**Background**
Our service company builds its own field equipment. Crews carry pumps, instruments and tools by hand over lawns, wet ground and slopes that vehicles can't cross. They need a radio-controlled tracked carrier: a low load deck between two tracks, driven from batteries. We will build 25 a year.

**Goals**
- Carry 136 kg on a flat deck of at least 520 x 420 mm, no higher than 350 mm. Loads are fixed with M8 bolts.
- Laden: reach 0.5 m/s on the level, climb 1 in 3, and turn on the spot on dry concrete.
- Drive laden on level, firm ground for an hour per charge.
- Wade 280 mm of water.
- Survive resting, laden, with the middle of both tracks on a kerb.
- Mean ground pressure up to 12 kPa, laden.

**Constraints**
- At most 1,550 long, 1,200 wide and 1,050 mm high, for our trailers; at most 250 kg empty.
- Between the tracks, 140 mm of ground clearance everywhere and 240 mm over the middle 400 mm.
- 24 V supply, to suit our chargers; 1,000 W of rated drive power in all.
- Batteries are charged on board; any gas is vented to EN 62485-2.
- Loss of radio stops the machine. With power off it holds on a 1 in 3 slope, yet a dead machine can be released by hand and towed.
- A stop button at least 800 mm above ground, so nobody stoops beside the tracks.
- Handholds that each take 800 N upward; the top of the machine takes a 300 N push toward the deck.
- Tracks are tensioned and changed in the field with hand tools.
- Outdoor use in rain and mud.

The designer's answer:

**What the ground asks**

My mass budget is 183 kg, but the groups add up to more: frame 47, tracks 46, wheels 28, sprockets 22, arms and struts 14, gearmotors 28, batteries and switchgear 24, control box 1, sprocket guards 5. That is 215 kg, so I size everything at 215 + 136 = 351 kg, or 3,443 N.

With rolling resistance at a tenth of the weight, a 1 in 3 slope takes 3,443 x (0.316 + 0.095) = 1,415 N. Two tracks, 180 mm wide and with 1,000 mm between wheel centres, give 3,443 / (2 x 1.0 x 0.18) = 9.6 kPa.

**Lifting the drive out of the water**

Driving an end wheel would be simplest. But a 112 mm motor at axle height, 180 mm, would have its underside at 124 mm, deep under the wading line. So each track runs in a triangle, over a sprocket at 415 mm. Motors, tower floor and batteries then all stay above 310 mm.

**No rollers between the wheels**

Lower rollers would spread the weight and carry a kerb directly. They would also add several sealed hubs a side in the mud. I leave them out and accept the kerb as the hardest load case.

Each track then carries 1,722 N at mid-span. I estimate that it stretches to about 5,400 N, rising 79 mm in its half span of 500. The lug tips reach 135 mm, still below the strut's underside at 164 mm. The sprocket feels about 5,800 N. The steep run behind it and the raised ground run together lift the tower-end wheel with 0.91 x 5,400 = 4,900 N; the deck-end wheel gets about 2,400 N.

**Wheels hung below a straight frame**

A straight axle tube of 42 mm between the wheels would leave 159 mm in the middle, where 240 is asked. Instead, two 40 x 40 rails and two cross tubes form a ladder at 292 mm. Solid 30 mm square arms hang the wheels from it, outboard of the rails.

The rear tube takes 4,900 N at 192 mm from the rail's face. With a 5 mm wall that is 195 MPa; 3 mm would give 281. The deck-end tube has half the load and keeps 3 mm. Ahead of the tower the rails work alone, at about 270 MPa in S355 with the load at mid-deck, and up to 2,400 x 614 / 4,660 = 316 with it against the tower.

Deck bearers run between the rows of holes, so nuts can be reached from below. Of twenty 9 mm holes, four hold the deck and sixteen are free for loads.

**Torque, and gears that can be towed**

Sixteen teeth at 60 mm pitch give a radius of 153 mm. The slope asks 1,415 / 2 x 0.153 = 108 N m a side. In a spot turn each wheel contact slides with 0.8 x 861 = 689 N, of which the track supplies 522 N; two contacts make 160 N m, and rolling resistance adds 172 x 0.153 = 26, so 186 in all.

A 500 W motor gives 1.6 N m at 3,000 rpm. Through 80:1 at 90% that is 115 N m, and 230 at twice the current. A worm at about 50% would peak at 128 N m, fail the turn and resist towing. I buy a helical-bevel gearmotor. Its 4 N m spring brake holds about 320 N m at the sprocket, against 83 needed on the slope, and has a hand release.

**Carrying the sprocket beside the tower**

If the sprocket hung on the gearbox alone, the nearer output bearing would see 5,800 x 181 / 56 = 18.7 kN, too much for a thin 45 x 68 ring. So a 30 mm C45 shaft runs in two bought flange bearings: one on the tower side, one on a 10 mm hanger under an outrigger. The outer one takes 5,800 x 216 / 134 = 9.3 kN. Shaft bending there is 5,800 x 82 / 2,651 = 179 MPa. The gearbox rides on the shaft, and two rubber bushes take its torque.

Bare, the sprocket would draw a hand in wherever the track runs onto it. So flat aluminium sheets cover its outer face, and both run-ins from either side, starting 150 mm before them and at least 11 mm clear of the track. A lid over the tread would close from 67 mm to 12 and draw a hand in itself, so the top stays open. Only two 6 mm ribs cross it, at least 125 mm above the tread, which lets an arm through. They carry the sheets, and four M8 screws hold them to lugs on the top tubes. Hanger and gearmotor screen the sprocket's inner face, but for its lower back.

**One screw that pushes and pulls**

The deck-end arm swings, and an M20 screw strut between the axles sets it over 60 mm. A spring tensioner only pushes; this one also draws the wheel back to fit a track, and holds the machine up with its tracks off. Its yokes sit on the axle beside each wheel, so most of the wheels' fore-and-aft load never reaches the frame.

On the kerb the strut takes about 9.5 kN. The 18 mm yoke bar then sees about 250 MPa at its hole; 15 mm would yield. Each hub has two 6205 bearings behind double-lip seals, since it works under water.

**Batteries low, electronics high**

Two 12 V, 35 Ah lead-acid batteries store 840 Wh. Level travel takes 344 N x 0.6 m/s = 206 W, so about 335 W from the battery with losses and controls. At 60% usable capacity that is 1.5 hours.

The pack slides into the tower from the back. Two low and two high slots vent it. A control box on the tower roof would put the stop button near 600 mm, level with the track tops, so a 60 mm square post lifts it. Wires run inside the post and no cable crosses a moving joint.

**Built without tooling**

At 25 a year, moulds and casting patterns have too few parts to serve. Steel is sawn, laser-cut, folded, rolled or turned; most of it is MIG-welded and powder-coated, while axles and shafts are zinc-plated; bearing bores are finished after welding. The box is folded from aluminium, the guards are cut from it, and both are TIG-welded. Tracks, gearmotors, bearings, batteries and switchgear are bought.

**Assembly and service**

The frame is welded and coated first. Inner bearings, gearmotors, shafts, outer bearings and sprockets follow; the bearings are tightened once the shaft has lined them up, the torque bushes last. Each side's wheels and strut go on as one unit. The track is worked on with the rod run in, then set to 1,500 N. The guards follow, with four screws each, and come off first for a track change. The battery pack is wired on the bench, slid in, bolted and plugged in last.

**Verdicts**

- Payload, 136 kg: met by the frame, as one deck bearer with all of it at mid-span sees 1,334 x 396 / 4 / 1,634 = 81 MPa of 235; the deck sheet under a single foot is still to be worked out, and a loaded trial is still due.
- Deck: met, 594 x 476 mm at 314.5 mm, with holes for M8.
- Speed: met, 37.5 rpm x 0.96 m = 0.60 m/s.
- Slope: 108 of 115 N m, too thin a margin on an estimated rolling resistance; the gearbox should go to about 90:1, for 129 N m at 0.53 m/s; the climb and the grip on wet ground are to be tested.
- Spot turn: torque met, 186 of 230 N m, until the motor is cut back to 115; how much turning that allows is to be tested.
- One hour's driving: 1.5 hours estimated, to be tested.
- Wading: tower floor and motors clear 280 mm by over 30 mm; the submerged hub seals are to be tested.
- Kerb: rails at up to 0.89 of yield, yoke bars at 0.7; the track's stretch is an estimate, to be tested, and the rails' wall can't be settled before it is known.
- Ground pressure: met, 9.6 kPa mean. Without rollers it peaks under the wheels.
- Size: met, 1,370 long with the tensioner fully out, 1,108 wide over the guards, 931 high.
- Mass: met at about 215 kg before cables, though over my own budget.
- Clearance: met, 159 mm under the axle bosses and 271 over the middle.
- Supply and power: met, 24 V and 2 x 500 W.
- Charging and venting: charging met, with a fused charge socket on the tower; vent area met, 6 cm² free low and high against 4.7, but the standard's distance from sparking parts is missed. At 8 mA/Ah, with six cells to a battery, it is 28.8 x ∛(6 x 8 x 35) = 342 mm, and the pack's fuse is closer to the battery tops; so every fuse, switch and plug inside it is a sealed type. Even a sealed plug sparks if drawn under load, so a notice on the tower cover has charger and isolator switched off first. Neither makes up the distance: before release these parts must move beyond 342 mm, or behind a gas-tight wall.
- Radio loss, holding and towing: provided by a relay, spring brakes and hand releases; to be tested.
- Stop button: met, 890 mm.
- Handholds and top push: stems at 40 MPa, post at 11; the roof plate around them is to be tested.
- Tracks by hand tools: tensioning met, with spanners; working a track on in the field is to be tested.
- Rain and mud: the gearmotors are IP67 and the hubs sealed; the seals of tower and box, and how the guards shed mud, are to be tested.
- Volume: met, 25 a year without tooling.

Weak spots: the sprockets' inner faces are open at their lower back, between tower and track, the handles' tube ends are open, and the motors have no temperature sensor. The first two must still be closed: no track runs in at that part of the sprocket, but its turning windows can catch a hand, so the inner guards must reach down over it, and the handles need end caps. The run-ins at the end wheels have no guards yet either, and need them. Twice the rated current heats a motor fourfold, so the controller must add up each motor's heating from its measured current and cut it back to the rated 26 A in time; a spot turn, which needs more than that, then stalls until the motor has cooled. Brush suppression and how long an overload may last must still be settled with the motor supplier, and radio range is untried.

Until the supplier has said how long, the cut-back has no limit to work to; the model that follows doesn't have it, and it holds up the release.

design.py (build123d, millimetres) builds the pieces and their assembly, and ends with product, the parts list, where each made piece names the folder of its shop programs. Its other words: bodies: what moves as one, the first standing still; joins: how the copies of a body hold; joints: a tree, each at 0 in the pose drawn; loops: pins that close a linkage; couples: gears, screws, belts and cables; cables: drawn only; order: each copy with the way it comes from, and how far; show: about six seconds of the product at work; bends: pressed aside as the other moves; carries: the load of its use; yearly: how many are made in a year; spec: the ratings, loads, sizes and flows of such a product; drives: what moves each axis; tools: tool points with their payload. Part 1 of 3:

FILE: design.py
"""Radio-controlled tracked carrier: a welded steel frame between two triangular rubber tracks.

x runs from the tower-end axles to the deck end, y to the left. Odd copies are on the right (-y), even ones on the left.
"""
import math
from types import SimpleNamespace

from build123d import *


# ---- Running gear
WHEELBASE, AXLE_Z, TRACK_Y = 1000, 180, 430
SPROCKET_X, SPROCKET_Z = 205, 415
TRACK_W, TRACK_T, TRACK_PITCH, TRACK_LINKS = 180, 30, 60, 52
GROOVE_W, GROOVE_ROOT, GROOVE_DEPTH, GROOVE_JOG, GROOVES_AT = 12, 8, 12, 19, (31, 73)
LUG_W, LUG_TIP_W, LUG_H, LUG_BASE, LUG_TIP = 86, 60, 26, 40, 18  # drive lugs inside the track; their tapered sides lead in between the rims
WHEEL_R, RIM_W, RIM_T, RIM_OUT = 150, 25, 4, 70
DISC_T, DISC_OUT = 3, 50  # the discs' outer faces from the track's middle
WINDOWS, WHEEL_WINDOW, SPROCKET_WINDOW = 6, (40, 97, 76, 10), (48, 94, 58, 11)  # apex, base, width, corner radius
STAY_R, STAY_D, STAY_WALL = 105, 14, 2
SPROCKET_R, TEETH, SCALLOP_R, SCALLOP_DEPTH = 147, 16, 36, 5
GEAR_T, GEAR_BORE, TOOTH_W, TOOTH_TIP, TOOTH_ROOT = 20, 214, 17, 5, 8  # the toothed ring between the plates carries the track and pushes its lugs
GEAR_ROOT_R = SPROCKET_R - LUG_H - 0.5
BAR_D, BAR_R, BAR_PAD = 12, 99, 28  # six bars between the windows tie the ring to both plates
PITCH_R = TEETH * TRACK_PITCH / (2 * math.pi)
SPROCKET_TURN, WHEEL_TURNS = 44, (43, 43, 28, 55)
WELD_PLAY = 0.3  # of a cut hole round what is welded into it

# ---- Wheel hubs: two 6205 bearings (25 x 52 x 15) and two 32 x 52 x 7 seals each
HUB_D, HUB_SEAT_D, HUB_HALF = 65, 62, 55
BEARING_BORE, BEARING_OD, BEARING_W, BEARING_RING, BEARING_AT = 25, 52, 15, 33.6, 32
CLIP_T, CLIP_GROOVE, CLIP_SLOT = 2, 55, 2.15  # DIN 472, 52 x 2
SEAL_BORE, SEAL_W, SEAL_LEAD = 32, 7, (0.5, 2)
SPACER_D, SPACER_RIB, SLEEVE_BORE = 32, (50, 4), 25.1
AXLE_D, AXLE_HEAD_AF, AXLE_HEAD_H, AXLE_PLAIN, AXLE_L, AXLE_THREAD = 24.98, 32, 7, 205, 238, 20
BOSS_L, BOSS_SEAT, BOSS_TAPPED, BOSS_DRILLED = 105, 48, 84, 92

# ---- Yokes and struts
YOKE_T, YOKE_H, YOKE_HALF, YOKE_REACH, YOKE_BAR_T, YOKE_EYE = 6, 44, 79, 177, 18, SEAL_BORE + 0.4
YOKE_PLAY = 0.5
STRUT_D, STRUT_BORE, STRUT_L = 32, 26, 410
ROD_D, ROD_PITCH, ROD_L, ROD_PLAY = 20, 2.5, 340, 0.2
TENSION_TRAVEL = (-50, 10)

# ---- Ladder frame and deck
PIPE_D, PIPE_HALF = 42, 330
PIPE_WALL, REAR_WALL = 3, 5
ARM_DX, ARM_DZ, ARM_Y, ARM_SIDE, ARM_SETBACK = 50, 112, 290, 30, 15
ARM_L = math.hypot(ARM_DX, ARM_DZ)
FRAME_Z = AXLE_Z + ARM_DZ
RAIL, RAIL_Y, RAIL_SETBACK = 40, 218, 11
RAIL_WALL = 3  # ahead of the tower the rails alone bear the tracks' lift on the deck-end wheels
BEARER_W, BEARER_WALL = 20, 1.5
DECK_T, DECK_X0, DECK_X1, DECK_HALF = 2.5, 338, 932, RAIL_Y + RAIL / 2
DECK_UNDER = FRAME_Z + RAIL / 2
DECK_Z = DECK_UNDER + DECK_T
GRID_X, GRID_PITCH, GRID_COUNT, GRID_HOLE = 639, (138, 118), (5, 4), 9
LUG_SIZE, PLATE_T = 30, 8  # lugs under the deck's corner screws
PIVOT_HALF, PIVOT_SHOULDER, PIVOT_SPIGOT, SPIGOT_D, PIVOT_D, PIVOT_TAPPED = 241, 10, 40, 35.8, 31.95, 22
BUSH_BORE, BUSH_OD, BUSH_L, BUSH_FLANGE, BUSH_T = 32, 36, 26, 40, 2
SLEEVE_L, END_PLAY = 74, 0.15
JOURNAL_L = SLEEVE_L + 2 * (BUSH_T + END_PLAY)

# ---- Tower
TOWER_X, TOWER_Z, TOWER_HALF, SIDE_T, SHEET_T, SHEET_BEND = 336, 550, RAIL_Y - RAIL / 2, 3, 3, 3
ROOF_T, WALL_T = 4, 3  # the roof carries post and handles
BEAM_PROUD, ROOF_LAP = 9, 8  # the front top tube runs through, over the wall and ahead of it; the roof laps onto its back edge
ROOF_X, TAIL_X, SLOPE = 110, -20, 58
TOWER_IN, WALL_X, ROOF_Z = TOWER_HALF - SIDE_T, TOWER_X - WALL_T, TOWER_Z - ROOF_T
TOP_W, TOP_H, TOP_WALL, SIDE_TUBE_WALL, TOP_HALF = 30, 50, 2, 2.5, 320
NOTCH_H, NOTCH_HALF, NOTCH_RAMP, NOTCH_T = 20, 140, 30, 4  # in the rear top tube: headroom for the batteries
TOP_X = (133, TOWER_X + BEAM_PROUD - TOP_W / 2)
TOP_Z, SIDE_TUBE_Y = ROOF_Z - TOP_H / 2, TOP_HALF - TOP_W / 2
VENT_Y, VENT_Z, VENT_L, VENT_W = 145, 365, 44, 12
HIGH_VENTS = [(177, 532), (234, 532)]  # in the left side, under the roof: the charging gas leaves here
MEMBRANE_LAP, MEMBRANE_T = 6, 0.4  # open mesh that keeps spray out: 6 cm2 free low and 6 high, where EN 62485-2 asks 4.7
FRAME_T, FRAME_BAR, FRAME_L, COVER_T, COVER_L, SKIRT = 6, 30, 244, 2, 246, 30
COVER_SCREWS = [*[(15, y) for y in (-91, 0, 91)], *[(u, y) for u in (15, 120, 225) for y in (-182, 182)]]
GASKET_T, GASKET_FITTED, GASKET_STOP = 3, 2, {4: 7, 6: 11}  # closed-cell foam, with a solid stop round each screw
SKIRT_SEAL, SKIRT_SEAL_T = 32, 10
POST_X, POST, POST_WALL, CABLE_HOLE = 245, 60, 2.5, 40
POST_VENT, POST_VENT_AT = 8, 16  # at both ends of the post's back: it is open to the air between its two cable seals
PLUGGED_X, PLUGGED_HOLE = 280, 10
HANDLE_X, HANDLE_L, STEM_Y, STEM_L, STEM_LEAN, STEM_D, STEM_WALL, STEM_SETBACK = 238, 138, 155, 131, 27, 34, 2.5, 13
BRACKET_T, BRACKET_W, BRACKET_BACK, BRACKET_TAB, BRACKET_GAP = 6, 78, 65, 55, 1.5
NOTICE = (60, 120, 0.5)

# ---- Sprocket guards: a sheet on either side of track and sprocket, the inner one first; nothing closes down on the tread
GUARD_T, GUARD_Y, GUARD_HALF, GUARD_TOP, GUARD_LOW = (3, 2), (327.5, 533), 215, 606, (400, 262)
GUARD_NOTCH, GUARD_OVER_MOTOR = (130, 545), 450  # the inner sheet is notched round the bearing hanger, and ends above the motor
GUARD_ARCH = 700  # the ribs' underside, 125 or more above the tread, so that an arm passes
GUARD_RIB_T, GUARD_HOLES = 6, [(262, 566), (304, 566)]

# ---- Drive: a 30 h7 shaft in a UCF205 and a UCF206 flange bearing, which take the track's pull; 8 x 7 keys to DIN 6885
INNER_UCF = SimpleNamespace(bore=25, side=95, bolts=70, hub=27, boss=67, middle=16, height=35.8, seat=52, outer_w=17, ring=33.7, ring_l=34.1)
OUTER_UCF = SimpleNamespace(bore=30, side=108, bolts=83, hub=31, boss=80, middle=18, height=40.2, seat=62, outer_w=19, ring=39.7, ring_l=38.1)
UCF_FLANGE, UCF_GRUB = 14, 5  # the grub screws from the inner ring's end
HANGER_W, HANGER_T, HANGER_TOP, HANGER_HOLE = 110, 10, 536, 48  # the plate on the side tube that carries the outer bearing
HANGER_Y = TOP_HALF + HANGER_T
SHAFT_D, JOURNAL_D, SHAFT_Y0, SHAFT_Y1, COLLAR_D, SHAFT_FILLET, SHAFT_TAPPED = 29.98, 24.98, 200, 455, 38, 1, 28
DRIVE_HUB_D, DRIVE_SEAT_D, DRIVE_POCKET_D = 52, 46, 36
DRIVE_HUB_IN, POCKET_Z = TRACK_Y - HANGER_Y - OUTER_UCF.height, SHAFT_Y1 + 1 - TRACK_Y
END_PLATE_D, END_PLATE_T = 35, 6
MOUNT_X, MOUNT_SLEEVE_D, MOUNT_SLEEVE_BORE, WELD_CHAMFER = (180, 258), 16, 11, 1.5

# ---- Gearmotor: it rides on the shaft, and two rubber bushes under the side tube take its torque
MOTOR_Y, MOTOR_DROP, MOTOR_TILT, MOTOR_D, MOTOR_FACE, MOTOR_L, CAP_L = 318, 56, 6, 112, 94, 205, 62
POLES, POLE_ARC, CAN_BORE = 4, 60, 100  # the can carries the magnets' flux from pole to pole
STAGES = (5, 4, 4)  # helical, spiral bevel, helical
GEAR_RATIO = math.prod(STAGES)
GEARBOX_Y, GEARBOX_HALF, OUTPUT_HALF, GEAR_ROOM, INPUT_FACE = 277, 40, 42.5, 22, 72
TORQUE_BUSH, TORQUE_CORE = (22, 16), (16, 20)
KEY_W, KEY_H, KEY_L, KEY_SEAT, KEY_TOP, KEYS_Y = 8, 7, 70, 11, 18.3, (GEARBOX_Y, 414)
BRAKE_D, BRAKE_L, BRAKE_PCD, RELEASE_D = 87, 42.3, 72, 8
RELEASE_AT, RELEASE_LEAN = 22, 36  # the brake's hand release stands on top of the cap, and leans toward the deck
SADDLE_W, SADDLE_T, SADDLE_SPAN, KNOB_D, KNOB_H, KNOB_WING = 32, 4, (24, 52), 17, 5, (24, 5, 12)  # its bright saddle, in degrees each way from the knob; the knob

# ---- Battery pack: two U1 batteries clamped on a tray, with their fuse and plug; the bay takes the largest U1, 197 x 132 x 186
BATTERY, POST_H, TERMINAL_DX, PAD_T, PAD_FITTED = (195, 130, 163), 4, 58, 6, 4
GUIDE, GUIDE_WALL, GUIDE_L, GUIDE_PLAY, CLEAT_PLAY = 20, 3, 170, 1, 0.3
TRAY_X, TRAY_HALF, TRAY_H, TRAY_T = (62, 329), 141, 25, 2
SPINE, HOLD_DOWN, TIE_L, TIE_DEPTH = (80, 12, 20), (30, 200, 12), 190, 16
PACK_Z, BATTERY_X, BATTERY_Y = DECK_Z + TRAY_T, WALL_X - GUIDE - PAD_FITTED - BATTERY[0] / 2, (SPINE[1] + BATTERY[1]) / 2
RETAINER_X, RETAINER_W, RETAINER_H = BATTERY_X - BATTERY[0] / 2, 250, 130
RETAINER_BOLT, RETAINER_SET = (80, 105), 3
FLOOR_BOSS, FLOOR_BOSS_TAPPED, FLOOR_BOSS_DRILLED = (20, 24), 15, 18
FUSE_AT, FUSE_STUDS, PACK_PLUG_AT, PACK_PLUG_STUDS = (-18, 428), 96, (-30, 368), 62  # y and z on the retainer

# ---- Switchgear on the tower's left side, clear of the pack's way, as x and z
CONTACTOR_AT, CONTACTOR_STUDS, MINUS_AT = (285, 400), 54, (100, 348)
BLADE_FUSES, BLADE_FUSE = [(92, 400), (92, 378)], (36, 16, 28)  # charge, control
SOCKET_HOLE, SOCKET_AT, CHARGE_AT, ISOLATOR_HOLE, ISOLATOR_AT = 32.4, (282, 505), (95, 440), 22.3, (55, 365)

# ---- Cables, by diameter, and their places in the post: eight round the control cable
HEAVY, MOTOR_WIRE, CONTROL, TWIN, CHARGE, TAIL, RIBBON, LEAD, COAX = 6.5, 5.5, 6, 4.5, 4, 2.4, 1.2, 10.5, 1.4
BUNDLE_R, BUNDLE = 11.5, (MOTOR_WIRE, HEAVY, HEAVY, MOTOR_WIRE, MOTOR_WIRE, TWIN, TWIN, MOTOR_WIRE)

# ---- Control box
BOX, BOX_X, BOX_Z, BOX_T, BOX_BEND, BOX_RIM, BOX_RIM_T = (140, 295, 89), 215, 835, 2, 2, 12, 6
BOX_BOLTS = [(x, y) for x in (-50, -14) for y in (-25, 25)]
LID_SCREWS = [(x * 62, y * 139.5) for x in (-1, 1) for y in (-1, -1 / 3, 1 / 3, 1)]
PANE, PANE_T, PANE_LAP = (44, 140), 2, 7
BOARD, BOARD_T, BOARD_HOLES, BRIDGE_Y, STANDOFF_L, PILLAR_L = (104, 100), 1.6, (92, 88), 86, 8, 40
STANDOFF_TAPPED, PILLAR_STUD = 4, 5
SPREADER, SPREADER_Y, SPREADER_T = (84, 32), 6, 4
GAP_PAD, GAP_PAD_X = (36, 30, 2.5), 23  # squeezed to 2, each side of a screw in the bridge's middle
TERMINALS_X, TERMINALS_Y, LINK_AT = (-33, -11, 11, 33), -36, (0, 44)  # on a bridge: motor, plus, minus, motor; its ribbon
PLUGS = {"supply": (0, -41), "left brake": (-24, -41), "right brake": (24, -41), "stop": (-44, -24),
         "left bridge": (-44, -2), "right bridge": (0, 44), "receiver": (-44, 22)}  # on the controller
STOP_AT, STOP_HOLE = (95, 55), 22.3  # on the box's back
RECEIVER, RECEIVER_AT = (15, 47, 25), (85, 68)
AERIAL_AT, AERIAL_HOLE, AERIAL_L = (-59, 128), 6.5, 50  # it hangs under the box
BREATHER_AT, BREATHER_HOLE = (-95, 72), 8  # on the box's back

# ---- Fasteners: thread: (across flats, head height, nut height, nylon nut's height, washer bore, outside, thickness)
METRIC = {5: (8, 3.5, 4.7, 6.2, 5.3, 10, 1), 6: (10, 4, 5.2, 7, 6.4, 12, 1.6), 8: (13, 5.3, 6.8, 9.2, 8.4, 16, 1.6),
          10: (16, 6.4, 8.4, 11.4, 10.5, 20, 2), 20: (30, 12.5, 18, 24, 21, 37, 3)}
CLEAR = {3: 3.2, 4: 4.5, 6: 6.6, 8: 9, 10: 11, 20: 21}
THIN_NUT_H = 10
BONDED = {6: (6.7, 8.25, 11, 1), 10: (10.7, 12.6, 16, 1.5)}  # bonded seals: lip's bore, ring's bore, outside, thickness
NYLON_WASHER = (9, 4.3, 0.8)

UP, DOWN = (Align.CENTER, Align.CENTER, Align.MIN), (Align.CENTER, Align.CENTER, Align.MAX)
SIDES = (-1, 1)


# ======================================================================== shared sketches
def polar(r, degrees):
    return r * math.cos(math.radians(degrees)), r * math.sin(math.radians(degrees))


def grid(dx, dy):
    return [(i * dx / 2, j * dy / 2) for i in SIDES for j in SIDES]


def half_section(*points):
    """Half of a round piece, as (radius, z) corners."""
    with BuildSketch(Plane.XZ) as section:
        with BuildLine():
            Polyline(*points, close=True)
        make_face()
    return section.sketch


def box_section(w, h, wall):
    with BuildSketch() as section:
        RectangleRounded(w, h, 2 * wall)
        RectangleRounded(w - 2 * wall, h - 2 * wall, wall, mode=Mode.SUBTRACT)
    return section.sketch


def ring_section(d, bore):
    with BuildSketch() as section:
        Circle(d / 2)
        Circle(bore / 2, mode=Mode.SUBTRACT)
    return section.sketch


def bent_section(line, t, r):
    """A sheet of thickness t about a centre line of (x, z) corners, bent to the inside radius r."""
    with BuildSketch(Plane.XZ) as section:
        with BuildLine():
            FilletPolyline(*line, radius=r + t / 2)
        trace(line_width=t)
    return section.sketch


def window_ring(apex, base, width, corner):
    """Six rounded triangles that point at the hub."""
    with BuildSketch() as window:
        Polygon((apex, 0), (base, -width / 2), (base, width / 2), align=None)
        fillet(window.vertices(), corner)
    with BuildSketch() as ring:
        with PolarLocations(0, WINDOWS):
            add(window.sketch)
    return ring.sketch


# ======================================================================== ladder frame and deck
def make_deck_rail():
    with BuildPart() as rail:
        extrude(box_section(RAIL, RAIL, RAIL_WALL), WHEELBASE / 2 - RAIL_SETBACK, both=True)
        with Locations((0, 0, -WHEELBASE / 2), (0, 0, WHEELBASE / 2)):
            Cylinder(PIPE_D / 2, RAIL, rotation=(90, 0, 0), mode=Mode.SUBTRACT)  # coped to the cross tubes
    return rail.part


def make_deck_bearer():
    with BuildPart() as bearer:
        extrude(box_section(BEARER_W, RAIL, BEARER_WALL), TOWER_HALF, both=True)
    return bearer.part


def make_deck_lug():
    reach = TOWER_HALF - GRID_PITCH[1] * (GRID_COUNT[1] - 1) / 2
    with BuildPart() as lug:
        with BuildSketch() as flat:
            with Locations((reach, 0)):
                Rectangle(LUG_SIZE, LUG_SIZE, align=(Align.MAX, Align.CENTER))
            fillet(flat.vertices().group_by(Axis.X)[0], 10)
            Circle(4, mode=Mode.SUBTRACT)  # M8
        extrude(amount=PLATE_T)
    return lug.part


def make_deck_plate():
    with BuildPart() as deck:
        with BuildSketch():
            with Locations(((DECK_X0 + DECK_X1) / 2 - GRID_X, 0)):
                RectangleRounded(DECK_X1 - DECK_X0, 2 * DECK_HALF, 4)
            with GridLocations(*GRID_PITCH, *GRID_COUNT):
                Circle(GRID_HOLE / 2, mode=Mode.SUBTRACT)
        extrude(amount=DECK_T)
    return deck.part


def make_pipe(length, wall=PIPE_WALL):
    with BuildPart() as pipe:
        extrude(ring_section(PIPE_D, PIPE_D - 2 * wall), length / 2, both=True)
    return pipe.part


def make_pivot_tube():
    return make_pipe(2 * PIVOT_HALF)


def make_rear_tube():
    return make_pipe(2 * PIPE_HALF, REAR_WALL)


def make_tube_cap():
    with BuildPart() as cap:
        Cylinder(PIPE_D / 2 - 1.5, SHEET_T, align=UP)
    return cap.part


def make_pivot_pin():
    spigot, top = SPIGOT_D / 2, PIVOT_SHOULDER + JOURNAL_L
    with BuildPart() as pin:
        revolve(half_section((0, -PIVOT_SPIGOT), (spigot - 1, -PIVOT_SPIGOT), (spigot, 1 - PIVOT_SPIGOT), (spigot, 0), (PIPE_D / 2, 0),
                             (PIPE_D / 2, PIVOT_SHOULDER), (PIVOT_D / 2, PIVOT_SHOULDER), (PIVOT_D / 2, top - 1), (PIVOT_D / 2 - 1, top), (0, top)), Axis.Z)
        with Locations((0, 0, top)):
            Cylinder(5, PIVOT_TAPPED, align=DOWN, mode=Mode.SUBTRACT)  # M10
            Cylinder(4.25, PIVOT_TAPPED + 5, align=DOWN, mode=Mode.SUBTRACT)
    return pin.part


def make_pivot_sleeve():
    with BuildPart() as sleeve:
        extrude(ring_section(PIPE_D, BUSH_OD), SLEEVE_L / 2, both=True)
        chamfer(sleeve.edges().filter_by(GeomType.CIRCLE).group_by(SortBy.RADIUS)[0], 0.5)
    return sleeve.part


def make_wheel_arm():
    with BuildPart() as arm:
        Box(ARM_SIDE, ARM_SIDE, ARM_L - 2 * ARM_SETBACK)  # solid bar, as the wheel stands 140 to its side
        with Locations((0, 0, -ARM_L / 2), (0, 0, ARM_L / 2)):
            Cylinder(PIPE_D / 2, ARM_SIDE, rotation=(90, 0, 0), mode=Mode.SUBTRACT)
    return arm.part


def make_axle_boss():
    with BuildPart() as boss:
        Cylinder(PIPE_D / 2, BOSS_L, align=DOWN)
        chamfer(boss.edges().group_by(Axis.Z)[0], 3)
        Cylinder(BEARING_BORE / 2, BOSS_SEAT, align=DOWN, mode=Mode.SUBTRACT)
        chamfer(boss.edges().group_by(Axis.Z)[-1], 0.5)
        with Locations((0, 0, -BOSS_SEAT)):
            Cone(AXLE_THREAD / 2, BEARING_BORE / 2, 1.5, align=DOWN, mode=Mode.SUBTRACT)  # leads into the thread
        Cylinder(AXLE_THREAD / 2, BOSS_TAPPED, align=DOWN, mode=Mode.SUBTRACT)  # M20
        Cylinder((AXLE_THREAD - ROD_PITCH) / 2, BOSS_DRILLED, align=DOWN, mode=Mode.SUBTRACT)
    return boss.part


# ======================================================================== tower
def tower_side_sketch():
    """In the product's x and z, notched for the two top tubes."""
    low, back, front = ROOF_Z - TOP_H, TOP_X[0] - TOP_W / 2, TOP_X[1] - TOP_W / 2
    knee = ROOF_Z - (ROOF_X - TAIL_X) * math.tan(math.radians(SLOPE))
    with BuildSketch() as flat:
        Polygon((TAIL_X, FRAME_Z), (WALL_X, FRAME_Z), (WALL_X, low), (front, low), (front, ROOF_Z), (back + TOP_W, ROOF_Z), (back + TOP_W, low),
                (back, low), (back, ROOF_Z), (ROOF_X, ROOF_Z), (TAIL_X, knee), align=None)
        with Locations((SPROCKET_X, SPROCKET_Z)):
            with GridLocations(INNER_UCF.bolts, INNER_UCF.bolts, 2, 2):
                Circle(CLEAR[10] / 2, mode=Mode.SUBTRACT)
        with Locations(SOCKET_AT):
            Circle(SOCKET_HOLE / 2, mode=Mode.SUBTRACT)
    return flat.sketch


def make_right_tower_side():
    with BuildPart() as side:
        extrude(tower_side_sketch(), SIDE_T)
    return side.part


def make_left_tower_side():
    with BuildPart() as side:
        extrude(tower_side_sketch(), SIDE_T)
        with Locations(CHARGE_AT):
            Hole(SOCKET_HOLE / 2)
        with Locations(ISOLATOR_AT):
            Hole(ISOLATOR_HOLE / 2)
        with BuildSketch():
            with Locations(*HIGH_VENTS):
                SlotOverall(VENT_L, VENT_W)
        extrude(amount=SIDE_T, mode=Mode.SUBTRACT)
    return side.part


def make_tower_floor():
    with BuildPart() as floor:
        with BuildSketch():
            with Locations((TAIL_X, 0)):
                Rectangle(WALL_X - TAIL_X, 2 * TOWER_IN, align=(Align.MIN, Align.CENTER))
            with Locations(*[(RETAINER_BOLT[0], s * RETAINER_BOLT[1]) for s in SIDES]):
                Circle(CLEAR[8] / 2, mode=Mode.SUBTRACT)
        extrude(amount=DECK_T)
    return floor.part


def make_tower_roof():
    with BuildPart() as roof:
        with BuildSketch():
            with Locations((ROOF_X, 0)):
                Rectangle(TOP_X[1] - TOP_W / 2 + ROOF_LAP - ROOF_X, 2 * TOWER_HALF, align=(Align.MIN, Align.CENTER))
            with Locations((POST_X, 0)):
                Circle(CABLE_HOLE / 2, mode=Mode.SUBTRACT)
            with Locations(*[(HANDLE_X, s * STEM_Y) for s in SIDES]):
                Circle(3, mode=Mode.SUBTRACT)  # vents the handle's stem
            with Locations(*[(PLUGGED_X, s * STEM_Y) for s in SIDES]):
                Circle(PLUGGED_HOLE / 2, mode=Mode.SUBTRACT)
        extrude(amount=ROOF_T)
    return roof.part


def make_tower_wall():
    """In the product's y and z, from the rails up to the top tube."""
    with BuildPart() as wall:
        with BuildSketch():
            with Locations((0, DECK_UNDER)):
                Rectangle(2 * TOWER_HALF, ROOF_Z - TOP_H - DECK_UNDER, align=(Align.CENTER, Align.MIN))
            with Locations(*[(s * VENT_Y, VENT_Z) for s in SIDES]):
                SlotOverall(VENT_L, VENT_W, mode=Mode.SUBTRACT)
        extrude(amount=WALL_T)
    return wall.part


def make_top_tube():
    with BuildPart() as tube:
        extrude(box_section(TOP_W, TOP_H, TOP_WALL), TOP_HALF, both=True)
    return tube.part


def notch_line(lift):
    """Corners of the notch, so far above the underside of its strip: along the tube, and up from the tube's middle."""
    ramp = math.radians(NOTCH_RAMP)
    top = (NOTCH_HALF + lift * math.tan(ramp / 2), NOTCH_H - TOP_H / 2 + lift)
    drop = NOTCH_H + NOTCH_T + (NOTCH_T - lift) * (math.cos(ramp) - 1)
    foot = (top[0] + drop / math.tan(ramp), top[1] - drop)
    return [(-foot[0], foot[1]), (-top[0], top[1]), top, foot]


NOTCH_LINE = notch_line(NOTCH_T / 2)


def make_rear_top_tube():
    with BuildPart() as tube:
        extrude(box_section(TOP_W, TOP_H, TOP_WALL), TOP_HALF, both=True)
        with BuildSketch(Plane.ZY) as notch:
            Polygon(*notch_line(NOTCH_T)[::-1], align=None)
            fillet(notch.vertices().group_by(Axis.Y)[-1], 2 * NOTCH_T)
        extrude(amount=TOP_W, both=True, mode=Mode.SUBTRACT)
    return tube.part


def make_notch_strip():
    """It closes the notch; with it and the roof, the tube is as strong there as elsewhere."""
    with BuildPart() as strip:
        extrude(bent_section(NOTCH_LINE, NOTCH_T, NOTCH_T), TOP_W / 2, both=True)
    return strip.part


SIDE_TUBE_L, SIDE_TUBE_X = TOP_X[1] - TOP_X[0] - TOP_W, sum(TOP_X) / 2


def make_side_tube():
    with BuildPart() as tube:
        extrude(box_section(TOP_W, TOP_H, SIDE_TUBE_WALL), SIDE_TUBE_L / 2, both=True)
        with Locations(*[(0, 0, x - SIDE_TUBE_X) for x in MOUNT_X]):
            Cylinder(MOUNT_SLEEVE_D / 2, TOP_H, rotation=(90, 0, 0), mode=Mode.SUBTRACT)
        chamfer([e for e in tube.edges().filter_by(GeomType.CIRCLE) if abs(e.arc_center.Y) > TOP_H / 2 - 0.1], WELD_CHAMFER)  # the sleeves' welds are dressed flush
    return tube.part


def make_crush_sleeve():
    with BuildPart() as sleeve:
        extrude(ring_section(MOUNT_SLEEVE_D, MOUNT_SLEEVE_BORE), TOP_H / 2, both=True)
    return sleeve.part


def make_bearing_hanger():
    with BuildPart() as hanger:
        with BuildSketch() as flat:
            with Locations((0, -HANGER_W / 2)):
                Rectangle(HANGER_W, HANGER_TOP - SPROCKET_Z + HANGER_W / 2, align=(Align.CENTER, Align.MIN))
            fillet(flat.vertices(), 10)
            Circle(HANGER_HOLE / 2, mode=Mode.SUBTRACT)
            with GridLocations(OUTER_UCF.bolts, OUTER_UCF.bolts, 2, 2):
                Circle(5, mode=Mode.SUBTRACT)  # M10
        extrude(amount=HANGER_T)
    return hanger.part


def make_top_tube_cap():
    with BuildPart() as cap:
        with BuildSketch():
            RectangleRounded(TOP_W - TOP_WALL, TOP_H - TOP_WALL, 1.5 * TOP_WALL)
        extrude(amount=SHEET_T)
    return cap.part


def cover_frame_sketch(hole):
    """A U that is open at the foot, so that the batteries slide in on the floor."""
    with BuildSketch() as flat:
        Rectangle(FRAME_L, 2 * TOWER_HALF, align=(Align.MIN, Align.CENTER))
        with Locations((FRAME_BAR, 0)):
            RectangleRounded(2 * FRAME_L, 2 * (TOWER_HALF - FRAME_BAR), 10, align=(Align.MIN, Align.CENTER), mode=Mode.SUBTRACT)
        with Locations(*COVER_SCREWS):
            Circle(hole / 2, mode=Mode.SUBTRACT)
    return flat.sketch


def make_cover_frame():
    with BuildPart() as frame:
        extrude(cover_frame_sketch(6), FRAME_T)  # M6
    return frame.part


def make_cover_gasket():
    with BuildPart() as gasket:
        extrude(cover_frame_sketch(GASKET_STOP[6]), GASKET_T)
    return gasket.part


COVER_LINE = [(0, COVER_T / 2), (COVER_L, COVER_T / 2), (COVER_L + polar(SKIRT, SLOPE)[1], COVER_T / 2 - polar(SKIRT, SLOPE)[0])]


def make_tower_cover():
    with BuildPart() as cover:
        extrude(bent_section(COVER_LINE, COVER_T, SHEET_BEND), TOWER_HALF, both=True)
        with Locations(*COVER_SCREWS):
            Cylinder(CLEAR[6] / 2, COVER_T, align=UP, mode=Mode.SUBTRACT)
    return cover.part


def make_skirt_seal():
    with BuildPart() as seal:
        with BuildSketch():
            Rectangle(SKIRT_SEAL, 2 * TOWER_HALF, align=(Align.MAX, Align.CENTER))
        extrude(amount=SKIRT_SEAL_T)
    return seal.part


POST_L = BOX_Z - BRACKET_T - TOWER_Z
POST_VENTS = (POST_VENT_AT, POST_L - POST_VENT_AT)


def make_post():
    with BuildPart() as post:
        extrude(box_section(POST, POST, POST_WALL), POST_L)
        with Locations(*[(-POST / 2, 0, z) for z in POST_VENTS]):
            Cylinder(POST_VENT / 2, 2 * POST_WALL, rotation=(0, 90, 0), mode=Mode.SUBTRACT)
    return post.part


BRACKET_LINE = [(-BRACKET_BACK, -BRACKET_T / 2), (BOX[0] / 2 + BRACKET_GAP + BRACKET_T / 2, -BRACKET_T / 2), (BOX[0] / 2 + BRACKET_GAP + BRACKET_T / 2, BRACKET_TAB)]


def make_box_bracket():
    with BuildPart() as bracket:
        extrude(bent_section(BRACKET_LINE, BRACKET_T, BRACKET_T), BRACKET_W / 2, both=True)
        with Locations((POST_X - BOX_X, 0)):
            Cylinder(CABLE_HOLE / 2 + 2.5, BRACKET_T, align=DOWN, mode=Mode.SUBTRACT)  # seals on the lip of the box's grommet
        with Locations(*BOX_BOLTS):
            Cylinder(3, BRACKET_T, align=DOWN, mode=Mode.SUBTRACT)  # M6
    return bracket.part


def make_handle_stem():
    with BuildPart() as stem:
        with Locations((0, 0, STEM_L - STEM_SETBACK)):
            Cylinder(STEM_D / 2, STEM_L, align=DOWN)
            Cylinder(STEM_D / 2 - STEM_WALL, STEM_L, align=DOWN, mode=Mode.SUBTRACT)
        split(bisect_by=Plane.XY.rotated((0, -STEM_LEAN, 0)))
        with Locations((0, 0, STEM_L)):
            Cylinder(PIPE_D / 2, 2 * STEM_D, rotation=(90, 0, 0), mode=Mode.SUBTRACT)
    return stem.part


def make_handle():
    return make_pipe(HANDLE_L)


def make_outer_guard():
    """In the product's x and z, as is the inner one."""
    with BuildPart() as guard:
        with BuildSketch() as flat:
            with Locations((SPROCKET_X, GUARD_LOW[1])):
                Rectangle(2 * GUARD_HALF, GUARD_TOP - GUARD_LOW[1], align=(Align.CENTER, Align.MIN))
            fillet(flat.vertices(), 20)
        extrude(amount=GUARD_T[1])
    return guard.part


def make_inner_guard():
    back, front = SPROCKET_X - GUARD_HALF, SPROCKET_X + GUARD_HALF
    notch = (SPROCKET_X - GUARD_NOTCH[0] / 2, SPROCKET_X + GUARD_NOTCH[0] / 2)
    with BuildPart() as guard:
        with BuildSketch() as flat:
            Polygon((back, GUARD_LOW[0]), (notch[0], GUARD_LOW[0]), (notch[0], GUARD_NOTCH[1]), (notch[1], GUARD_NOTCH[1]), (notch[1], GUARD_OVER_MOTOR),
                    (front, GUARD_OVER_MOTOR), (front, GUARD_TOP), (back, GUARD_TOP), align=None)
            fillet(flat.vertices(), 10)
        extrude(amount=GUARD_T[0])
    return guard.part


def make_guard_rib():
    """An arch high over the tread that carries both sheets, with a foot that is screwed to the lug."""
    near, far = GUARD_Y[0] - GUARD_T[0] / 2, GUARD_Y[1] + GUARD_T[1] / 2
    top, low = GUARD_ARCH, GUARD_LOW[1]
    with BuildPart() as rib:
        with BuildSketch():
            Polygon((near - 82, ROOF_Z + 4), (near, ROOF_Z + 4), (near, top), (far, top), (far, low), (far + 6, low), (far + 20, low + 28),
                    (far + 20, top + 4), (far - 6, top + 30), (near - 30, top + 30), (near - 82, ROOF_Z + 36), align=None)
            with Locations(*GUARD_HOLES):
                Circle(CLEAR[8] / 2, mode=Mode.SUBTRACT)
        extrude(amount=GUARD_RIB_T / 2, both=True)
    return rib.part


def make_guard_lug():
    """It stands on a top tube."""
    with BuildPart() as lug:
        with BuildSketch() as flat:
            with Locations((283, ROOF_Z)):
                Rectangle(74, 36, align=(Align.CENTER, Align.MIN))
            fillet(flat.vertices().group_by(Axis.Y)[-1], 8)
            with Locations(*GUARD_HOLES):
                Circle(4, mode=Mode.SUBTRACT)  # M8
        extrude(amount=PLATE_T / 2, both=True)
    return lug.part


def make_battery_guide():
    with BuildPart() as guide:
        with BuildSketch():
            Polygon((0, 0), (GUIDE, 0), (GUIDE, GUIDE_WALL), (GUIDE_WALL, GUIDE_WALL), (GUIDE_WALL, GUIDE), (0, GUIDE), align=None)
        extrude(amount=GUIDE_L / 2, both=True)
    return guide.part


TRAY_LINE = [(TRAY_T / 2 - TRAY_HALF, TRAY_H), (TRAY_T / 2 - TRAY_HALF, TRAY_T / 2), (TRAY_HALF - TRAY_T / 2, TRAY_T / 2), (TRAY_HALF - TRAY_T / 2, TRAY_H)]
TRAY_MIDDLE = sum(TRAY_X) / 2


def make_battery_tray():
    """Its y points to the tower's back."""
    with BuildPart() as tray:
        extrude(bent_section(TRAY_LINE, TRAY_T, TRAY_T), (TRAY_X[1] - TRAY_X[0]) / 2, both=True)
        with BuildSketch():
            with Locations(*[(s * RETAINER_BOLT[1], TRAY_MIDDLE - RETAINER_BOLT[0]) for s in SIDES]):
                SlotCenterToCenter(2 * RETAINER_SET, CLEAR[8], rotation=90)  # set to the batteries' length
        extrude(amount=TRAY_T, mode=Mode.SUBTRACT)
    return tray.part


def make_tray_spine():
    with BuildPart() as spine:
        Box(*SPINE, align=UP)
        Hole(4)  # M8
    return spine.part


def make_hold_down():
    with BuildPart() as bar:
        Box(*HOLD_DOWN, align=UP)
        Hole(CLEAR[8] / 2)
    return bar.part


RETAINER_LINE = [(TRAY_X[0] - RETAINER_X, TRAY_T / 2), (-TRAY_T / 2, TRAY_T / 2), (-TRAY_T / 2, RETAINER_H)]  # it ends well under the terminals
RETAINER_STUDS = [*[(FUSE_AT[0] + s * FUSE_STUDS / 2, FUSE_AT[1]) for s in SIDES], *[(PACK_PLUG_AT[0], PACK_PLUG_AT[1] + s * PACK_PLUG_STUDS / 2) for s in SIDES]]


def make_battery_retainer():
    with BuildPart() as retainer:
        extrude(bent_section(RETAINER_LINE, TRAY_T, TRAY_T), RETAINER_W / 2, both=True)
        with BuildSketch():
            with Locations(*[(RETAINER_BOLT[0] - RETAINER_X, s * RETAINER_BOLT[1]) for s in SIDES]):
                SlotCenterToCenter(2 * RETAINER_SET, CLEAR[8])
        extrude(amount=TRAY_T, mode=Mode.SUBTRACT)
        with BuildSketch(Plane.YZ):
            with Locations(*[(y, z - PACK_Z) for y, z in RETAINER_STUDS]):
                Circle(2.5)  # for M5 press studs
        extrude(amount=-TRAY_T, mode=Mode.SUBTRACT)
    return retainer.part


def make_floor_boss():
    with BuildPart() as boss:
        Cylinder(FLOOR_BOSS[0] / 2, FLOOR_BOSS[1], align=DOWN)
        Cylinder(4, FLOOR_BOSS_TAPPED, align=DOWN, mode=Mode.SUBTRACT)  # M8, blind, so that the floor stays tight
        Cylinder(3.4, FLOOR_BOSS_DRILLED, align=DOWN, mode=Mode.SUBTRACT)
    return boss.part


def make_battery_pad():
    with BuildPart() as pad:
        with BuildSketch():
            RectangleRounded(GUIDE - 2, GUIDE_L - 10, 3)
        extrude(amount=PAD_T)
    return pad.part


# ======================================================================== wheels, yokes and struts
def make_wheel_hub():
    seat, step, clip = BEARING_OD / 2, DISC_OUT - DISC_T, BEARING_AT - CLIP_SLOT
    with BuildPart() as hub:
        revolve(half_section((seat, 0), (HUB_D / 2, 0), (HUB_D / 2, step), (HUB_SEAT_D / 2, step), (HUB_SEAT_D / 2, HUB_HALF - 0.5), (HUB_SEAT_D / 2 - 0.5, HUB_HALF),
                             (seat + 0.5, HUB_HALF), (seat, HUB_HALF - 0.5), (seat, BEARING_AT), (CLIP_GROOVE / 2, BEARING_AT), (CLIP_GROOVE / 2, clip), (seat, clip)), Axis.Z)
        mirror(about=Plane.XY)
    return hub.part


def make_wheel_disc():
    with BuildPart() as disc:
        with BuildSketch():
            Circle(WHEEL_R - RIM_T - WELD_PLAY / 2)
            Circle((HUB_SEAT_D + WELD_PLAY) / 2, mode=Mode.SUBTRACT)
            add(window_ring(*WHEEL_WINDOW), mode=Mode.SUBTRACT)
            with PolarLocations(STAY_R, WINDOWS, 180 / WINDOWS):
                Circle((STAY_D + WELD_PLAY) / 2, mode=Mode.SUBTRACT)
        extrude(amount=DISC_T)
    return disc.part


def make_wheel_rim():
    with BuildPart() as rim:
        extrude(ring_section(2 * WHEEL_R, 2 * (WHEEL_R - RIM_T)), RIM_W / 2, both=True)
    return rim.part


def make_wheel_stay():
    with BuildPart() as stay:
        extrude(ring_section(STAY_D, STAY_D - 2 * STAY_WALL), DISC_OUT, both=True)
    return stay.part


AXLE_RELIEF = AXLE_THREAD / 2 - 0.7 * ROD_PITCH
AXLE_CORNERS, AXLE_CROWN = AXLE_HEAD_AF + 4, AXLE_HEAD_AF - 1  # the head is chamfered at 30 degrees between these diameters
AXLE_CHAMFER = (AXLE_CORNERS - AXLE_CROWN) / 2 * math.tan(math.radians(30))


def make_axle():
    r, thread = AXLE_D / 2, AXLE_THREAD / 2
    with BuildPart() as axle:
        with BuildSketch():
            RegularPolygon(AXLE_HEAD_AF / 2, 6, major_radius=False)
        extrude(amount=AXLE_HEAD_H)
        revolve(half_section((0, 0), (AXLE_CORNERS / 2, 0), (AXLE_CORNERS / 2, AXLE_HEAD_H - AXLE_CHAMFER), (AXLE_CROWN / 2, AXLE_HEAD_H), (0, AXLE_HEAD_H)), Axis.Z, mode=Mode.INTERSECT)
        revolve(half_section((0, 0), (r, 0), (r, 1 - AXLE_PLAIN), (r - 1, -AXLE_PLAIN), (AXLE_RELIEF, -AXLE_PLAIN), (AXLE_RELIEF, -AXLE_PLAIN - 6), (thread, -AXLE_PLAIN - 6),
                             (thread, 2 - AXLE_L), (thread - 2, -AXLE_L), (0, -AXLE_L)), Axis.Z)  # M20 with a relief
    return axle.part


COLLAR_L = YOKE_HALF + YOKE_PLAY - BEARING_AT - BEARING_W


def make_axle_collar():
    """Its face at z = 0 meets the bearing out to 31 across; the taper leads into the seal."""
    bore, r = SLEEVE_BORE / 2, SEAL_BORE / 2
    with BuildPart() as collar:
        revolve(half_section((bore, 0), (r - SEAL_LEAD[0], 0), (r, SEAL_LEAD[1]), (r, COLLAR_L), (bore, COLLAR_L)), Axis.Z)
    return collar.part


def make_bearing_spacer():
    """The rib keeps it within 1 of the hub's axis until the axle comes."""
    bore, r, rib, half = SLEEVE_BORE / 2, SPACER_D / 2, SPACER_RIB[0] / 2, SPACER_RIB[1] / 2
    with BuildPart() as spacer:
        revolve(half_section((bore, 0), (rib, 0), (rib, half), (r, half), (r, BEARING_AT), (bore + 0.5, BEARING_AT), (bore, BEARING_AT - 0.5)), Axis.Z)
        mirror(about=Plane.XY)
    return spacer.part


def make_yoke_cheek():
    with BuildPart() as cheek:
        with BuildSketch():
            Rectangle(YOKE_REACH, YOKE_H, align=(Align.MIN, Align.CENTER))
            Circle(YOKE_H / 2)
            Circle(YOKE_EYE / 2, mode=Mode.SUBTRACT)
        extrude(amount=YOKE_T)
    return cheek.part


def make_yoke_bar():
    with BuildPart() as bar:
        with BuildSketch():
            Rectangle(2 * (YOKE_HALF - YOKE_T), YOKE_H)
            Circle(CLEAR[20] / 2, mode=Mode.SUBTRACT)
        extrude(amount=YOKE_BAR_T)
    return bar.part


def make_strut_tube():
    with BuildPart() as tube:
        extrude(ring_section(STRUT_D, STRUT_BORE), STRUT_L)
    return tube.part


# ======================================================================== sprockets
def make_sprocket_plate():
    with BuildPart() as plate:
        with BuildSketch() as flat:
            Circle(SPROCKET_R)
            with PolarLocations(SPROCKET_R - SCALLOP_DEPTH + SCALLOP_R, TEETH, 180 / TEETH):
                Circle(SCALLOP_R, mode=Mode.SUBTRACT)
            fillet([v for v in flat.vertices() if abs(v.Y) > 1], 12)
            with PolarLocations(BAR_R, WINDOWS, 180 / WINDOWS):
                Circle((BAR_D + WELD_PLAY) / 2, mode=Mode.SUBTRACT)  # seats a bar, which is welded from outside and dressed flush
            Circle((DRIVE_SEAT_D + WELD_PLAY) / 2, mode=Mode.SUBTRACT)
            add(window_ring(*SPROCKET_WINDOW), mode=Mode.SUBTRACT)
        extrude(amount=DISC_T)
    return plate.part


def make_sprocket_ring():
    """The lugs roll in and out between its teeth; the track bears on the tips, and its lugs just clear the roots."""
    with BuildPart() as ring:
        with BuildSketch() as flat:
            with PolarLocations(0, TEETH):
                Rectangle(SPROCKET_R + TOOTH_TIP, TOOTH_W, align=(Align.MIN, Align.CENTER))
            Circle(SPROCKET_R, mode=Mode.INTERSECT)
            Circle(GEAR_ROOT_R)
            for radius, blend in ((SPROCKET_R, TOOTH_TIP), (GEAR_ROOT_R, TOOTH_ROOT)):
                fillet([v for v in flat.vertices() if abs(math.hypot(v.X, v.Y) - radius) < 0.01 and abs(v.Y) > 1], blend)
            Circle(GEAR_BORE / 2, mode=Mode.SUBTRACT)
            with PolarLocations(BAR_R, WINDOWS, 180 / WINDOWS):
                Rectangle(BAR_D, BAR_PAD, align=(Align.MIN, Align.CENTER))
            fillet([v for v in flat.vertices() if abs(math.hypot(v.X, v.Y) - GEAR_BORE / 2) < 0.01 and abs(v.Y) > 1], TOOTH_TIP)
            with PolarLocations(BAR_R, WINDOWS, 180 / WINDOWS):
                Circle((BAR_D + WELD_PLAY) / 2, mode=Mode.SUBTRACT)  # a seat for each bar
        extrude(amount=GEAR_T)
    return ring.part


def make_sprocket_bar():
    with BuildPart() as bar:
        Cylinder(BAR_D / 2, 2 * DISC_OUT)
    return bar.part


def make_sprocket_hub():
    bore, pocket, seat, step = OUTER_UCF.bore / 2, DRIVE_POCKET_D / 2, DRIVE_SEAT_D / 2, DISC_OUT - DISC_T
    with BuildPart() as hub:
        revolve(half_section((bore + 1, -DRIVE_HUB_IN), (seat - 0.5, -DRIVE_HUB_IN), (seat, 0.5 - DRIVE_HUB_IN), (seat, -step), (DRIVE_HUB_D / 2, -step), (DRIVE_HUB_D / 2, step),
                             (seat, step), (seat, DISC_OUT - 0.5), (seat - 0.5, DISC_OUT), (pocket + 0.5, DISC_OUT), (pocket, DISC_OUT - 0.5), (pocket, POCKET_Z), (bore, POCKET_Z),
                             (bore, 1 - DRIVE_HUB_IN)), Axis.Z)
        Box(KEY_TOP, KEY_W, 2 * DRIVE_HUB_IN, align=(Align.MIN, Align.CENTER, Align.CENTER), mode=Mode.SUBTRACT)
    return hub.part


SHAFT_L, SHAFT_STEP = SHAFT_Y1 - SHAFT_Y0, GEARBOX_Y - OUTPUT_HALF + 1 - SHAFT_Y0
SHAFT_COLLAR = (GEARBOX_Y + OUTPUT_HALF - SHAFT_Y0, HANGER_Y + OUTER_UCF.height - OUTER_UCF.ring_l - SHAFT_Y0)


def make_sprocket_shaft():
    """The end screw clamps the sprocket and the outer bearing's ring against the collar."""
    r, journal = SHAFT_D / 2, JOURNAL_D / 2
    with BuildPart() as shaft:
        revolve(half_section((0, 0), (journal - 1, 0), (journal, 1), (journal, SHAFT_STEP), (r - 1, SHAFT_STEP), (r, SHAFT_STEP + 1), (r, SHAFT_COLLAR[0]), (COLLAR_D / 2, SHAFT_COLLAR[0]),
                             (COLLAR_D / 2, SHAFT_COLLAR[1]), (r, SHAFT_COLLAR[1]), (r, SHAFT_L - 1), (r - 1, SHAFT_L), (0, SHAFT_L)), Axis.Z)
        roots = [(journal, SHAFT_STEP), *[(r, z) for z in SHAFT_COLLAR]]
        fillet([e for e in shaft.edges().filter_by(GeomType.CIRCLE) if any(math.dist((e.radius, e.arc_center.Z), root) < 0.01 for root in roots)], SHAFT_FILLET)
        with BuildSketch(Plane.YZ.offset(KEY_SEAT)):
            with Locations(*[(0, y - SHAFT_Y0) for y in KEYS_Y]):
                SlotOverall(KEY_L, KEY_W, rotation=90)
        extrude(amount=KEY_H, mode=Mode.SUBTRACT)
        with Locations((0, 0, SHAFT_L)):
            Cylinder(5, SHAFT_TAPPED, align=DOWN, mode=Mode.SUBTRACT)  # M10
            Cylinder(4.25, SHAFT_TAPPED + 5, align=DOWN, mode=Mode.SUBTRACT)
    return shaft.part


def make_shaft_end_plate():
    with BuildPart() as plate:
        extrude(ring_section(END_PLATE_D, CLEAR[10]), END_PLATE_T)
    return plate.part


# ======================================================================== control box
SHELL_LINE = [((BOX_T - BOX[0]) / 2, BOX[2]), ((BOX_T - BOX[0]) / 2, BOX_T / 2), ((BOX[0] - BOX_T) / 2, BOX_T / 2), ((BOX[0] - BOX_T) / 2, BOX[2])]
BRIDGE_HOLES = [*grid(*BOARD_HOLES), (0, SPREADER_Y)]
STANDOFFS = [(s * x, s * (BRIDGE_Y + y)) for s in SIDES for x, y in BRIDGE_HOLES]
BOX_IN = (BOX[0] - 2 * BOX_T, BOX[1] - 2 * BOX_T)


def make_box_shell():
    with BuildPart() as shell:
        extrude(bent_section(SHELL_LINE, BOX_T, BOX_BEND), BOX[1] / 2, both=True)
        with BuildSketch():
            with Locations((POST_X - BOX_X, 0)):
                Circle(CABLE_HOLE / 2)
            with Locations(*BOX_BOLTS):
                Circle(CLEAR[6] / 2)
            with Locations(*STANDOFFS):
                Circle(2.1)  # for M3 press standoffs
            with Locations(AERIAL_AT):
                Circle(AERIAL_HOLE / 2)
        extrude(amount=BOX_T, mode=Mode.SUBTRACT)
        with Locations((-BOX[0] / 2, *STOP_AT)):
            Cylinder(STOP_HOLE / 2, 2 * BOX_T, rotation=(0, 90, 0), mode=Mode.SUBTRACT)
        with Locations((-BOX[0] / 2, *BREATHER_AT)):
            Cylinder(BREATHER_HOLE / 2, 2 * BOX_T, rotation=(0, 90, 0), mode=Mode.SUBTRACT)
    return shell.part


def make_box_end():
    with BuildPart() as end:
        with BuildSketch() as flat:
            Rectangle(BOX_IN[0], BOX[2] - BOX_T, align=(Align.CENTER, Align.MIN))
            fillet(flat.vertices().group_by(Axis.Y)[0], BOX_BEND)
        extrude(amount=BOX_T)
    return end.part


def box_rim_sketch(outside, hole):
    with BuildSketch() as flat:
        Rectangle(*outside)
        RectangleRounded(BOX_IN[0] - 2 * BOX_RIM, BOX_IN[1] - 2 * BOX_RIM, 4, mode=Mode.SUBTRACT)
        with Locations(*LID_SCREWS):
            Circle(hole / 2, mode=Mode.SUBTRACT)
    return flat.sketch


def make_box_rim():
    with BuildPart() as rim:
        extrude(box_rim_sketch(BOX_IN, 4), BOX_RIM_T)  # M4
    return rim.part


def make_box_gasket():
    with BuildPart() as gasket:
        extrude(box_rim_sketch(BOX[:2], GASKET_STOP[4]), GASKET_T)
    return gasket.part


def make_box_lid():
    with BuildPart() as lid:
        with BuildSketch():
            RectangleRounded(*BOX[:2], 2)
            RectangleRounded(PANE[0] - 2 * PANE_LAP, PANE[1] - 2 * PANE_LAP, 3, mode=Mode.SUBTRACT)
            with Locations(*LID_SCREWS):
                Circle(CLEAR[4] / 2, mode=Mode.SUBTRACT)
        extrude(amount=BOX_T)
    return lid.part


def make_window():
    with BuildPart() as pane:
        with BuildSketch():
            RectangleRounded(*PANE, 4)
        extrude(amount=PANE_T)
    return pane.part


def make_heat_spreader():
    with BuildPart() as spreader:
        with BuildSketch():
            RectangleRounded(*SPREADER, 3)
            Circle(3, mode=Mode.SUBTRACT)  # round the middle standoff
        extrude(amount=SPREADER_T)
    return spreader.part


def make_board(holes):
    with BuildPart() as board:
        with BuildSketch():
            Rectangle(*BOARD)
            with Locations(*holes):
                Circle(CLEAR[3] / 2, mode=Mode.SUBTRACT)
        extrude(amount=BOARD_T)
    return board.part


def make_bridge_board():
    return make_board(BRIDGE_HOLES)


def make_controller_board():
    return make_board(grid(*BOARD_HOLES))


# ======================================================================== bought: rubber track
TRACK_WHEELS = [(Vector(SPROCKET_X, SPROCKET_Z), SPROCKET_R), (Vector(WHEELBASE, AXLE_Z), WHEEL_R), (Vector(0, AXLE_Z), WHEEL_R)]
CORD = PITCH_R - SPROCKET_R  # depth of the cords under the track's inner face


def track_normals():
    """The outward direction, in degrees, of each straight run: top, ground, tower end."""
    pairs = zip(TRACK_WHEELS, TRACK_WHEELS[1:] + TRACK_WHEELS[:1])
    return [math.degrees(math.atan2((b - a).Y, (b - a).X) + math.acos((ra - rb) / (b - a).length)) for (a, ra), (b, rb) in pairs]


def track_line(lift):
    """The loop that lies so far outside the track's inner face, from the top of the sprocket toward the deck end."""
    normals, edges = track_normals(), []
    for k in range(3):
        (a, ra), (b, rb), n, after = TRACK_WHEELS[k], TRACK_WHEELS[(k + 1) % 3], normals[k], normals[(k + 1) % 3]
        on_b = [b + Vector(*polar(rb + lift, n - f * ((n - after) % 360))) for f in (0, 0.5, 1)]
        edges += [Edge.make_line(a + Vector(*polar(ra + lift, n)), on_b[0]), Edge.make_three_point_arc(*on_b)]
    return edges


def on_track(distance):
    """A place on the cord line: x along the track, y outward."""
    edges = track_line(CORD)
    distance = distance % (TRACK_LINKS * TRACK_PITCH) * sum(e.length for e in edges) / (TRACK_LINKS * TRACK_PITCH)
    for edge in edges:
        if distance <= edge.length:
            way = edge % (distance / edge.length)
            return Location(edge @ (distance / edge.length), (0, 0, math.degrees(math.atan2(way.Y, way.X))))
        distance -= edge.length

def make_track():
    top, floor = TRACK_T - CORD, TRACK_T - CORD - GROOVE_DEPTH
    with BuildPart() as groove:  # each groove jogs at the middle of the tread
        for start, end, z0, z1 in ((0, 0, 0, TRACK_W / 2), (GROOVE_JOG, GROOVE_JOG, -TRACK_W / 2, 0), (0, GROOVE_JOG, -GROOVE_ROOT / 2, GROOVE_ROOT / 2)):
            with BuildSketch(Plane.XY.offset(z0)):
                Polygon((start - GROOVE_ROOT / 2, floor), (end + GROOVE_ROOT / 2, floor), (end + GROOVE_W / 2, top + 1), (start - GROOVE_W / 2, top + 1), align=None)
            extrude(amount=z1 - z0)
    with BuildPart() as lug:
        with BuildSketch():
            Polygon((-LUG_TIP / 2, -CORD - LUG_H), (LUG_TIP / 2, -CORD - LUG_H), (LUG_BASE / 2, -CORD), (LUG_BASE / 2, 0), (-LUG_BASE / 2, 0), (-LUG_BASE / 2, -CORD), align=None)
        extrude(amount=LUG_W / 2, both=True)
        with BuildSketch(Plane.ZY):
            Polygon((-LUG_TIP_W / 2, -CORD - LUG_H), (LUG_TIP_W / 2, -CORD - LUG_H), (LUG_W / 2, -CORD), (LUG_W / 2, 0), (-LUG_W / 2, 0), (-LUG_W / 2, -CORD), align=None)
        extrude(amount=LUG_BASE / 2, both=True, mode=Mode.INTERSECT)
    first_lug = PITCH_R * math.radians(track_normals()[0] - SPROCKET_TURN - 180 / TEETH)  # between two teeth
    with BuildPart() as track:
        extrude(Face(Wire(track_line(TRACK_T))), TRACK_W / 2, both=True)
        chamfer(track.edges().group_by(Axis.Z)[0] + track.edges().group_by(Axis.Z)[-1], 8)
        extrude(Face(Wire(track_line(0))), TRACK_W / 2, both=True, mode=Mode.SUBTRACT)
        with Locations(*[on_track(s + 2 * TRACK_PITCH * k + GROOVE_JOG / 2) * Pos(-GROOVE_JOG / 2, 0) for k in range(TRACK_LINKS // 2) for s in GROOVES_AT]):
            add(groove.part, mode=Mode.SUBTRACT)
        with Locations(*[on_track(first_lug + TRACK_PITCH * k) for k in range(TRACK_LINKS)]):
            add(lug.part)
    return track.part


# ======================================================================== bought: gearmotor; teeth are drawn as their pitch cylinders
PAD_HOLES = [(x - SPROCKET_X, s * (SIDE_TUBE_Y - GEARBOX_Y)) for x in MOUNT_X for s in SIDES]
PAD_TOP = ROOF_Z - TOP_H - SPROCKET_Z - (TORQUE_CORE[1] - TORQUE_BUSH[1]) / 2
INPUT_CENTRES, MESH_PLAY = MOTOR_Y - GEARBOX_Y, 0.1
INPUT_PINION, FINAL_PINION, BEVEL_PINION = INPUT_CENTRES / (1 + STAGES[0]), MOTOR_DROP / (1 + STAGES[2]), 8  # pitch radii
FINAL_FACE, BEVEL_FACE, INPUT_GEAR = (-21, 4), (20, BEVEL_PINION * STAGES[1]), (75, 87)
OUTPUT_BEARING, OUTPUT_SEAL, GEAR_BEARING, BEVEL_BEARINGS = (45, 68, 12), (45, 62, 6), (15, 32, 9), (36, 63)


def make_gearbox_housing():
    """About the output: x toward the deck end, y up. It serves either side."""
    layshaft = polar(MOTOR_DROP, MOTOR_TILT - 90)
    bevel = Plane(layshaft, x_dir=(0, 0, 1), z_dir=polar(1, MOTOR_TILT))
    seat = GEAR_BEARING[1] / 2
    with BuildPart() as neck:
        revolve(half_section((0, 0), (21, 0), (21, INPUT_FACE - 6), (32, INPUT_FACE - 6), (32, INPUT_FACE), (0, INPUT_FACE)), Axis.Z)
    with BuildPart() as housing:
        Cylinder(52, 2 * GEAR_ROOM + 8)
        Cylinder(39, 2 * GEARBOX_HALF)
        with Locations(layshaft):
            Cylinder(38, 2 * GEAR_ROOM + 8)
            Cylinder(seat + 5, 2 * (GEAR_ROOM + GEAR_BEARING[2] + 4))
        add(bevel.location * neck.part)
        with BuildSketch():
            Polygon((-33, PAD_TOP), (-45, 0), (45, -10), (61, PAD_TOP), align=None)
        extrude(amount=5, both=True)  # torque arm
        with BuildSketch(Plane.XZ.offset(-PAD_TOP)):
            with Locations(*[(x - SPROCKET_X, 0) for x in MOUNT_X]):
                SlotCenterToCenter(2 * (SIDE_TUBE_Y - GEARBOX_Y), TORQUE_BUSH[0] + 5, rotation=90)
        extrude(amount=TORQUE_BUSH[1])
        with Locations((-40, 35, 15)):
            Cylinder(5, 20, rotation=(-90, 0, 0))  # breather
        Cylinder(48, 2 * GEAR_ROOM, mode=Mode.SUBTRACT)
        Cylinder(OUTPUT_BEARING[1] / 2, 2 * (GEAR_ROOM + OUTPUT_BEARING[2]), mode=Mode.SUBTRACT)
        Hole(OUTPUT_SEAL[1] / 2)
        with Locations(layshaft):
            Cylinder(34, 2 * GEAR_ROOM, mode=Mode.SUBTRACT)
            Cylinder(seat, 2 * (GEAR_ROOM + GEAR_BEARING[2]), mode=Mode.SUBTRACT)
        with Locations(bevel.offset(BEVEL_FACE[0]).location):
            Cylinder(seat, INPUT_FACE, align=UP, mode=Mode.SUBTRACT)
        with Locations(*[(x, PAD_TOP, z) for x, z in PAD_HOLES]):
            Cylinder(TORQUE_BUSH[0] / 2, TORQUE_BUSH[1], rotation=(90, 0, 0), align=UP, mode=Mode.SUBTRACT)
    return housing.part


def make_input_case():
    """Along z on the bevel shaft's axis; the motor stands off toward +x."""
    with BuildPart() as case:
        with BuildSketch(Plane.XY.offset(INPUT_FACE)):
            Circle(39)
            with Locations((INPUT_CENTRES, 0)):
                Circle(18)
        extrude(amount=MOTOR_FACE - INPUT_FACE)
        with Locations((INPUT_CENTRES, 0, MOTOR_FACE)):
            Cylinder(MOTOR_D / 2, 6, align=DOWN)
            Cylinder(9, MOTOR_FACE - INPUT_GEAR[0] + 1, align=DOWN, mode=Mode.SUBTRACT)
        with Locations((0, 0, INPUT_FACE)):
            Cylinder(12, 2, align=UP, mode=Mode.SUBTRACT)
        with Locations((0, 0, sum(INPUT_GEAR) / 2)):
            Cylinder(35, INPUT_GEAR[1] - INPUT_GEAR[0] + 2, mode=Mode.SUBTRACT)
    return case.part


def output_key():
    with BuildPart() as key:
        with Locations((-OUTPUT_BEARING[0] / 2, 0, FINAL_FACE[0])):
            Box(7.5, 14, FINAL_FACE[1] - FINAL_FACE[0], align=UP)
    return key.part
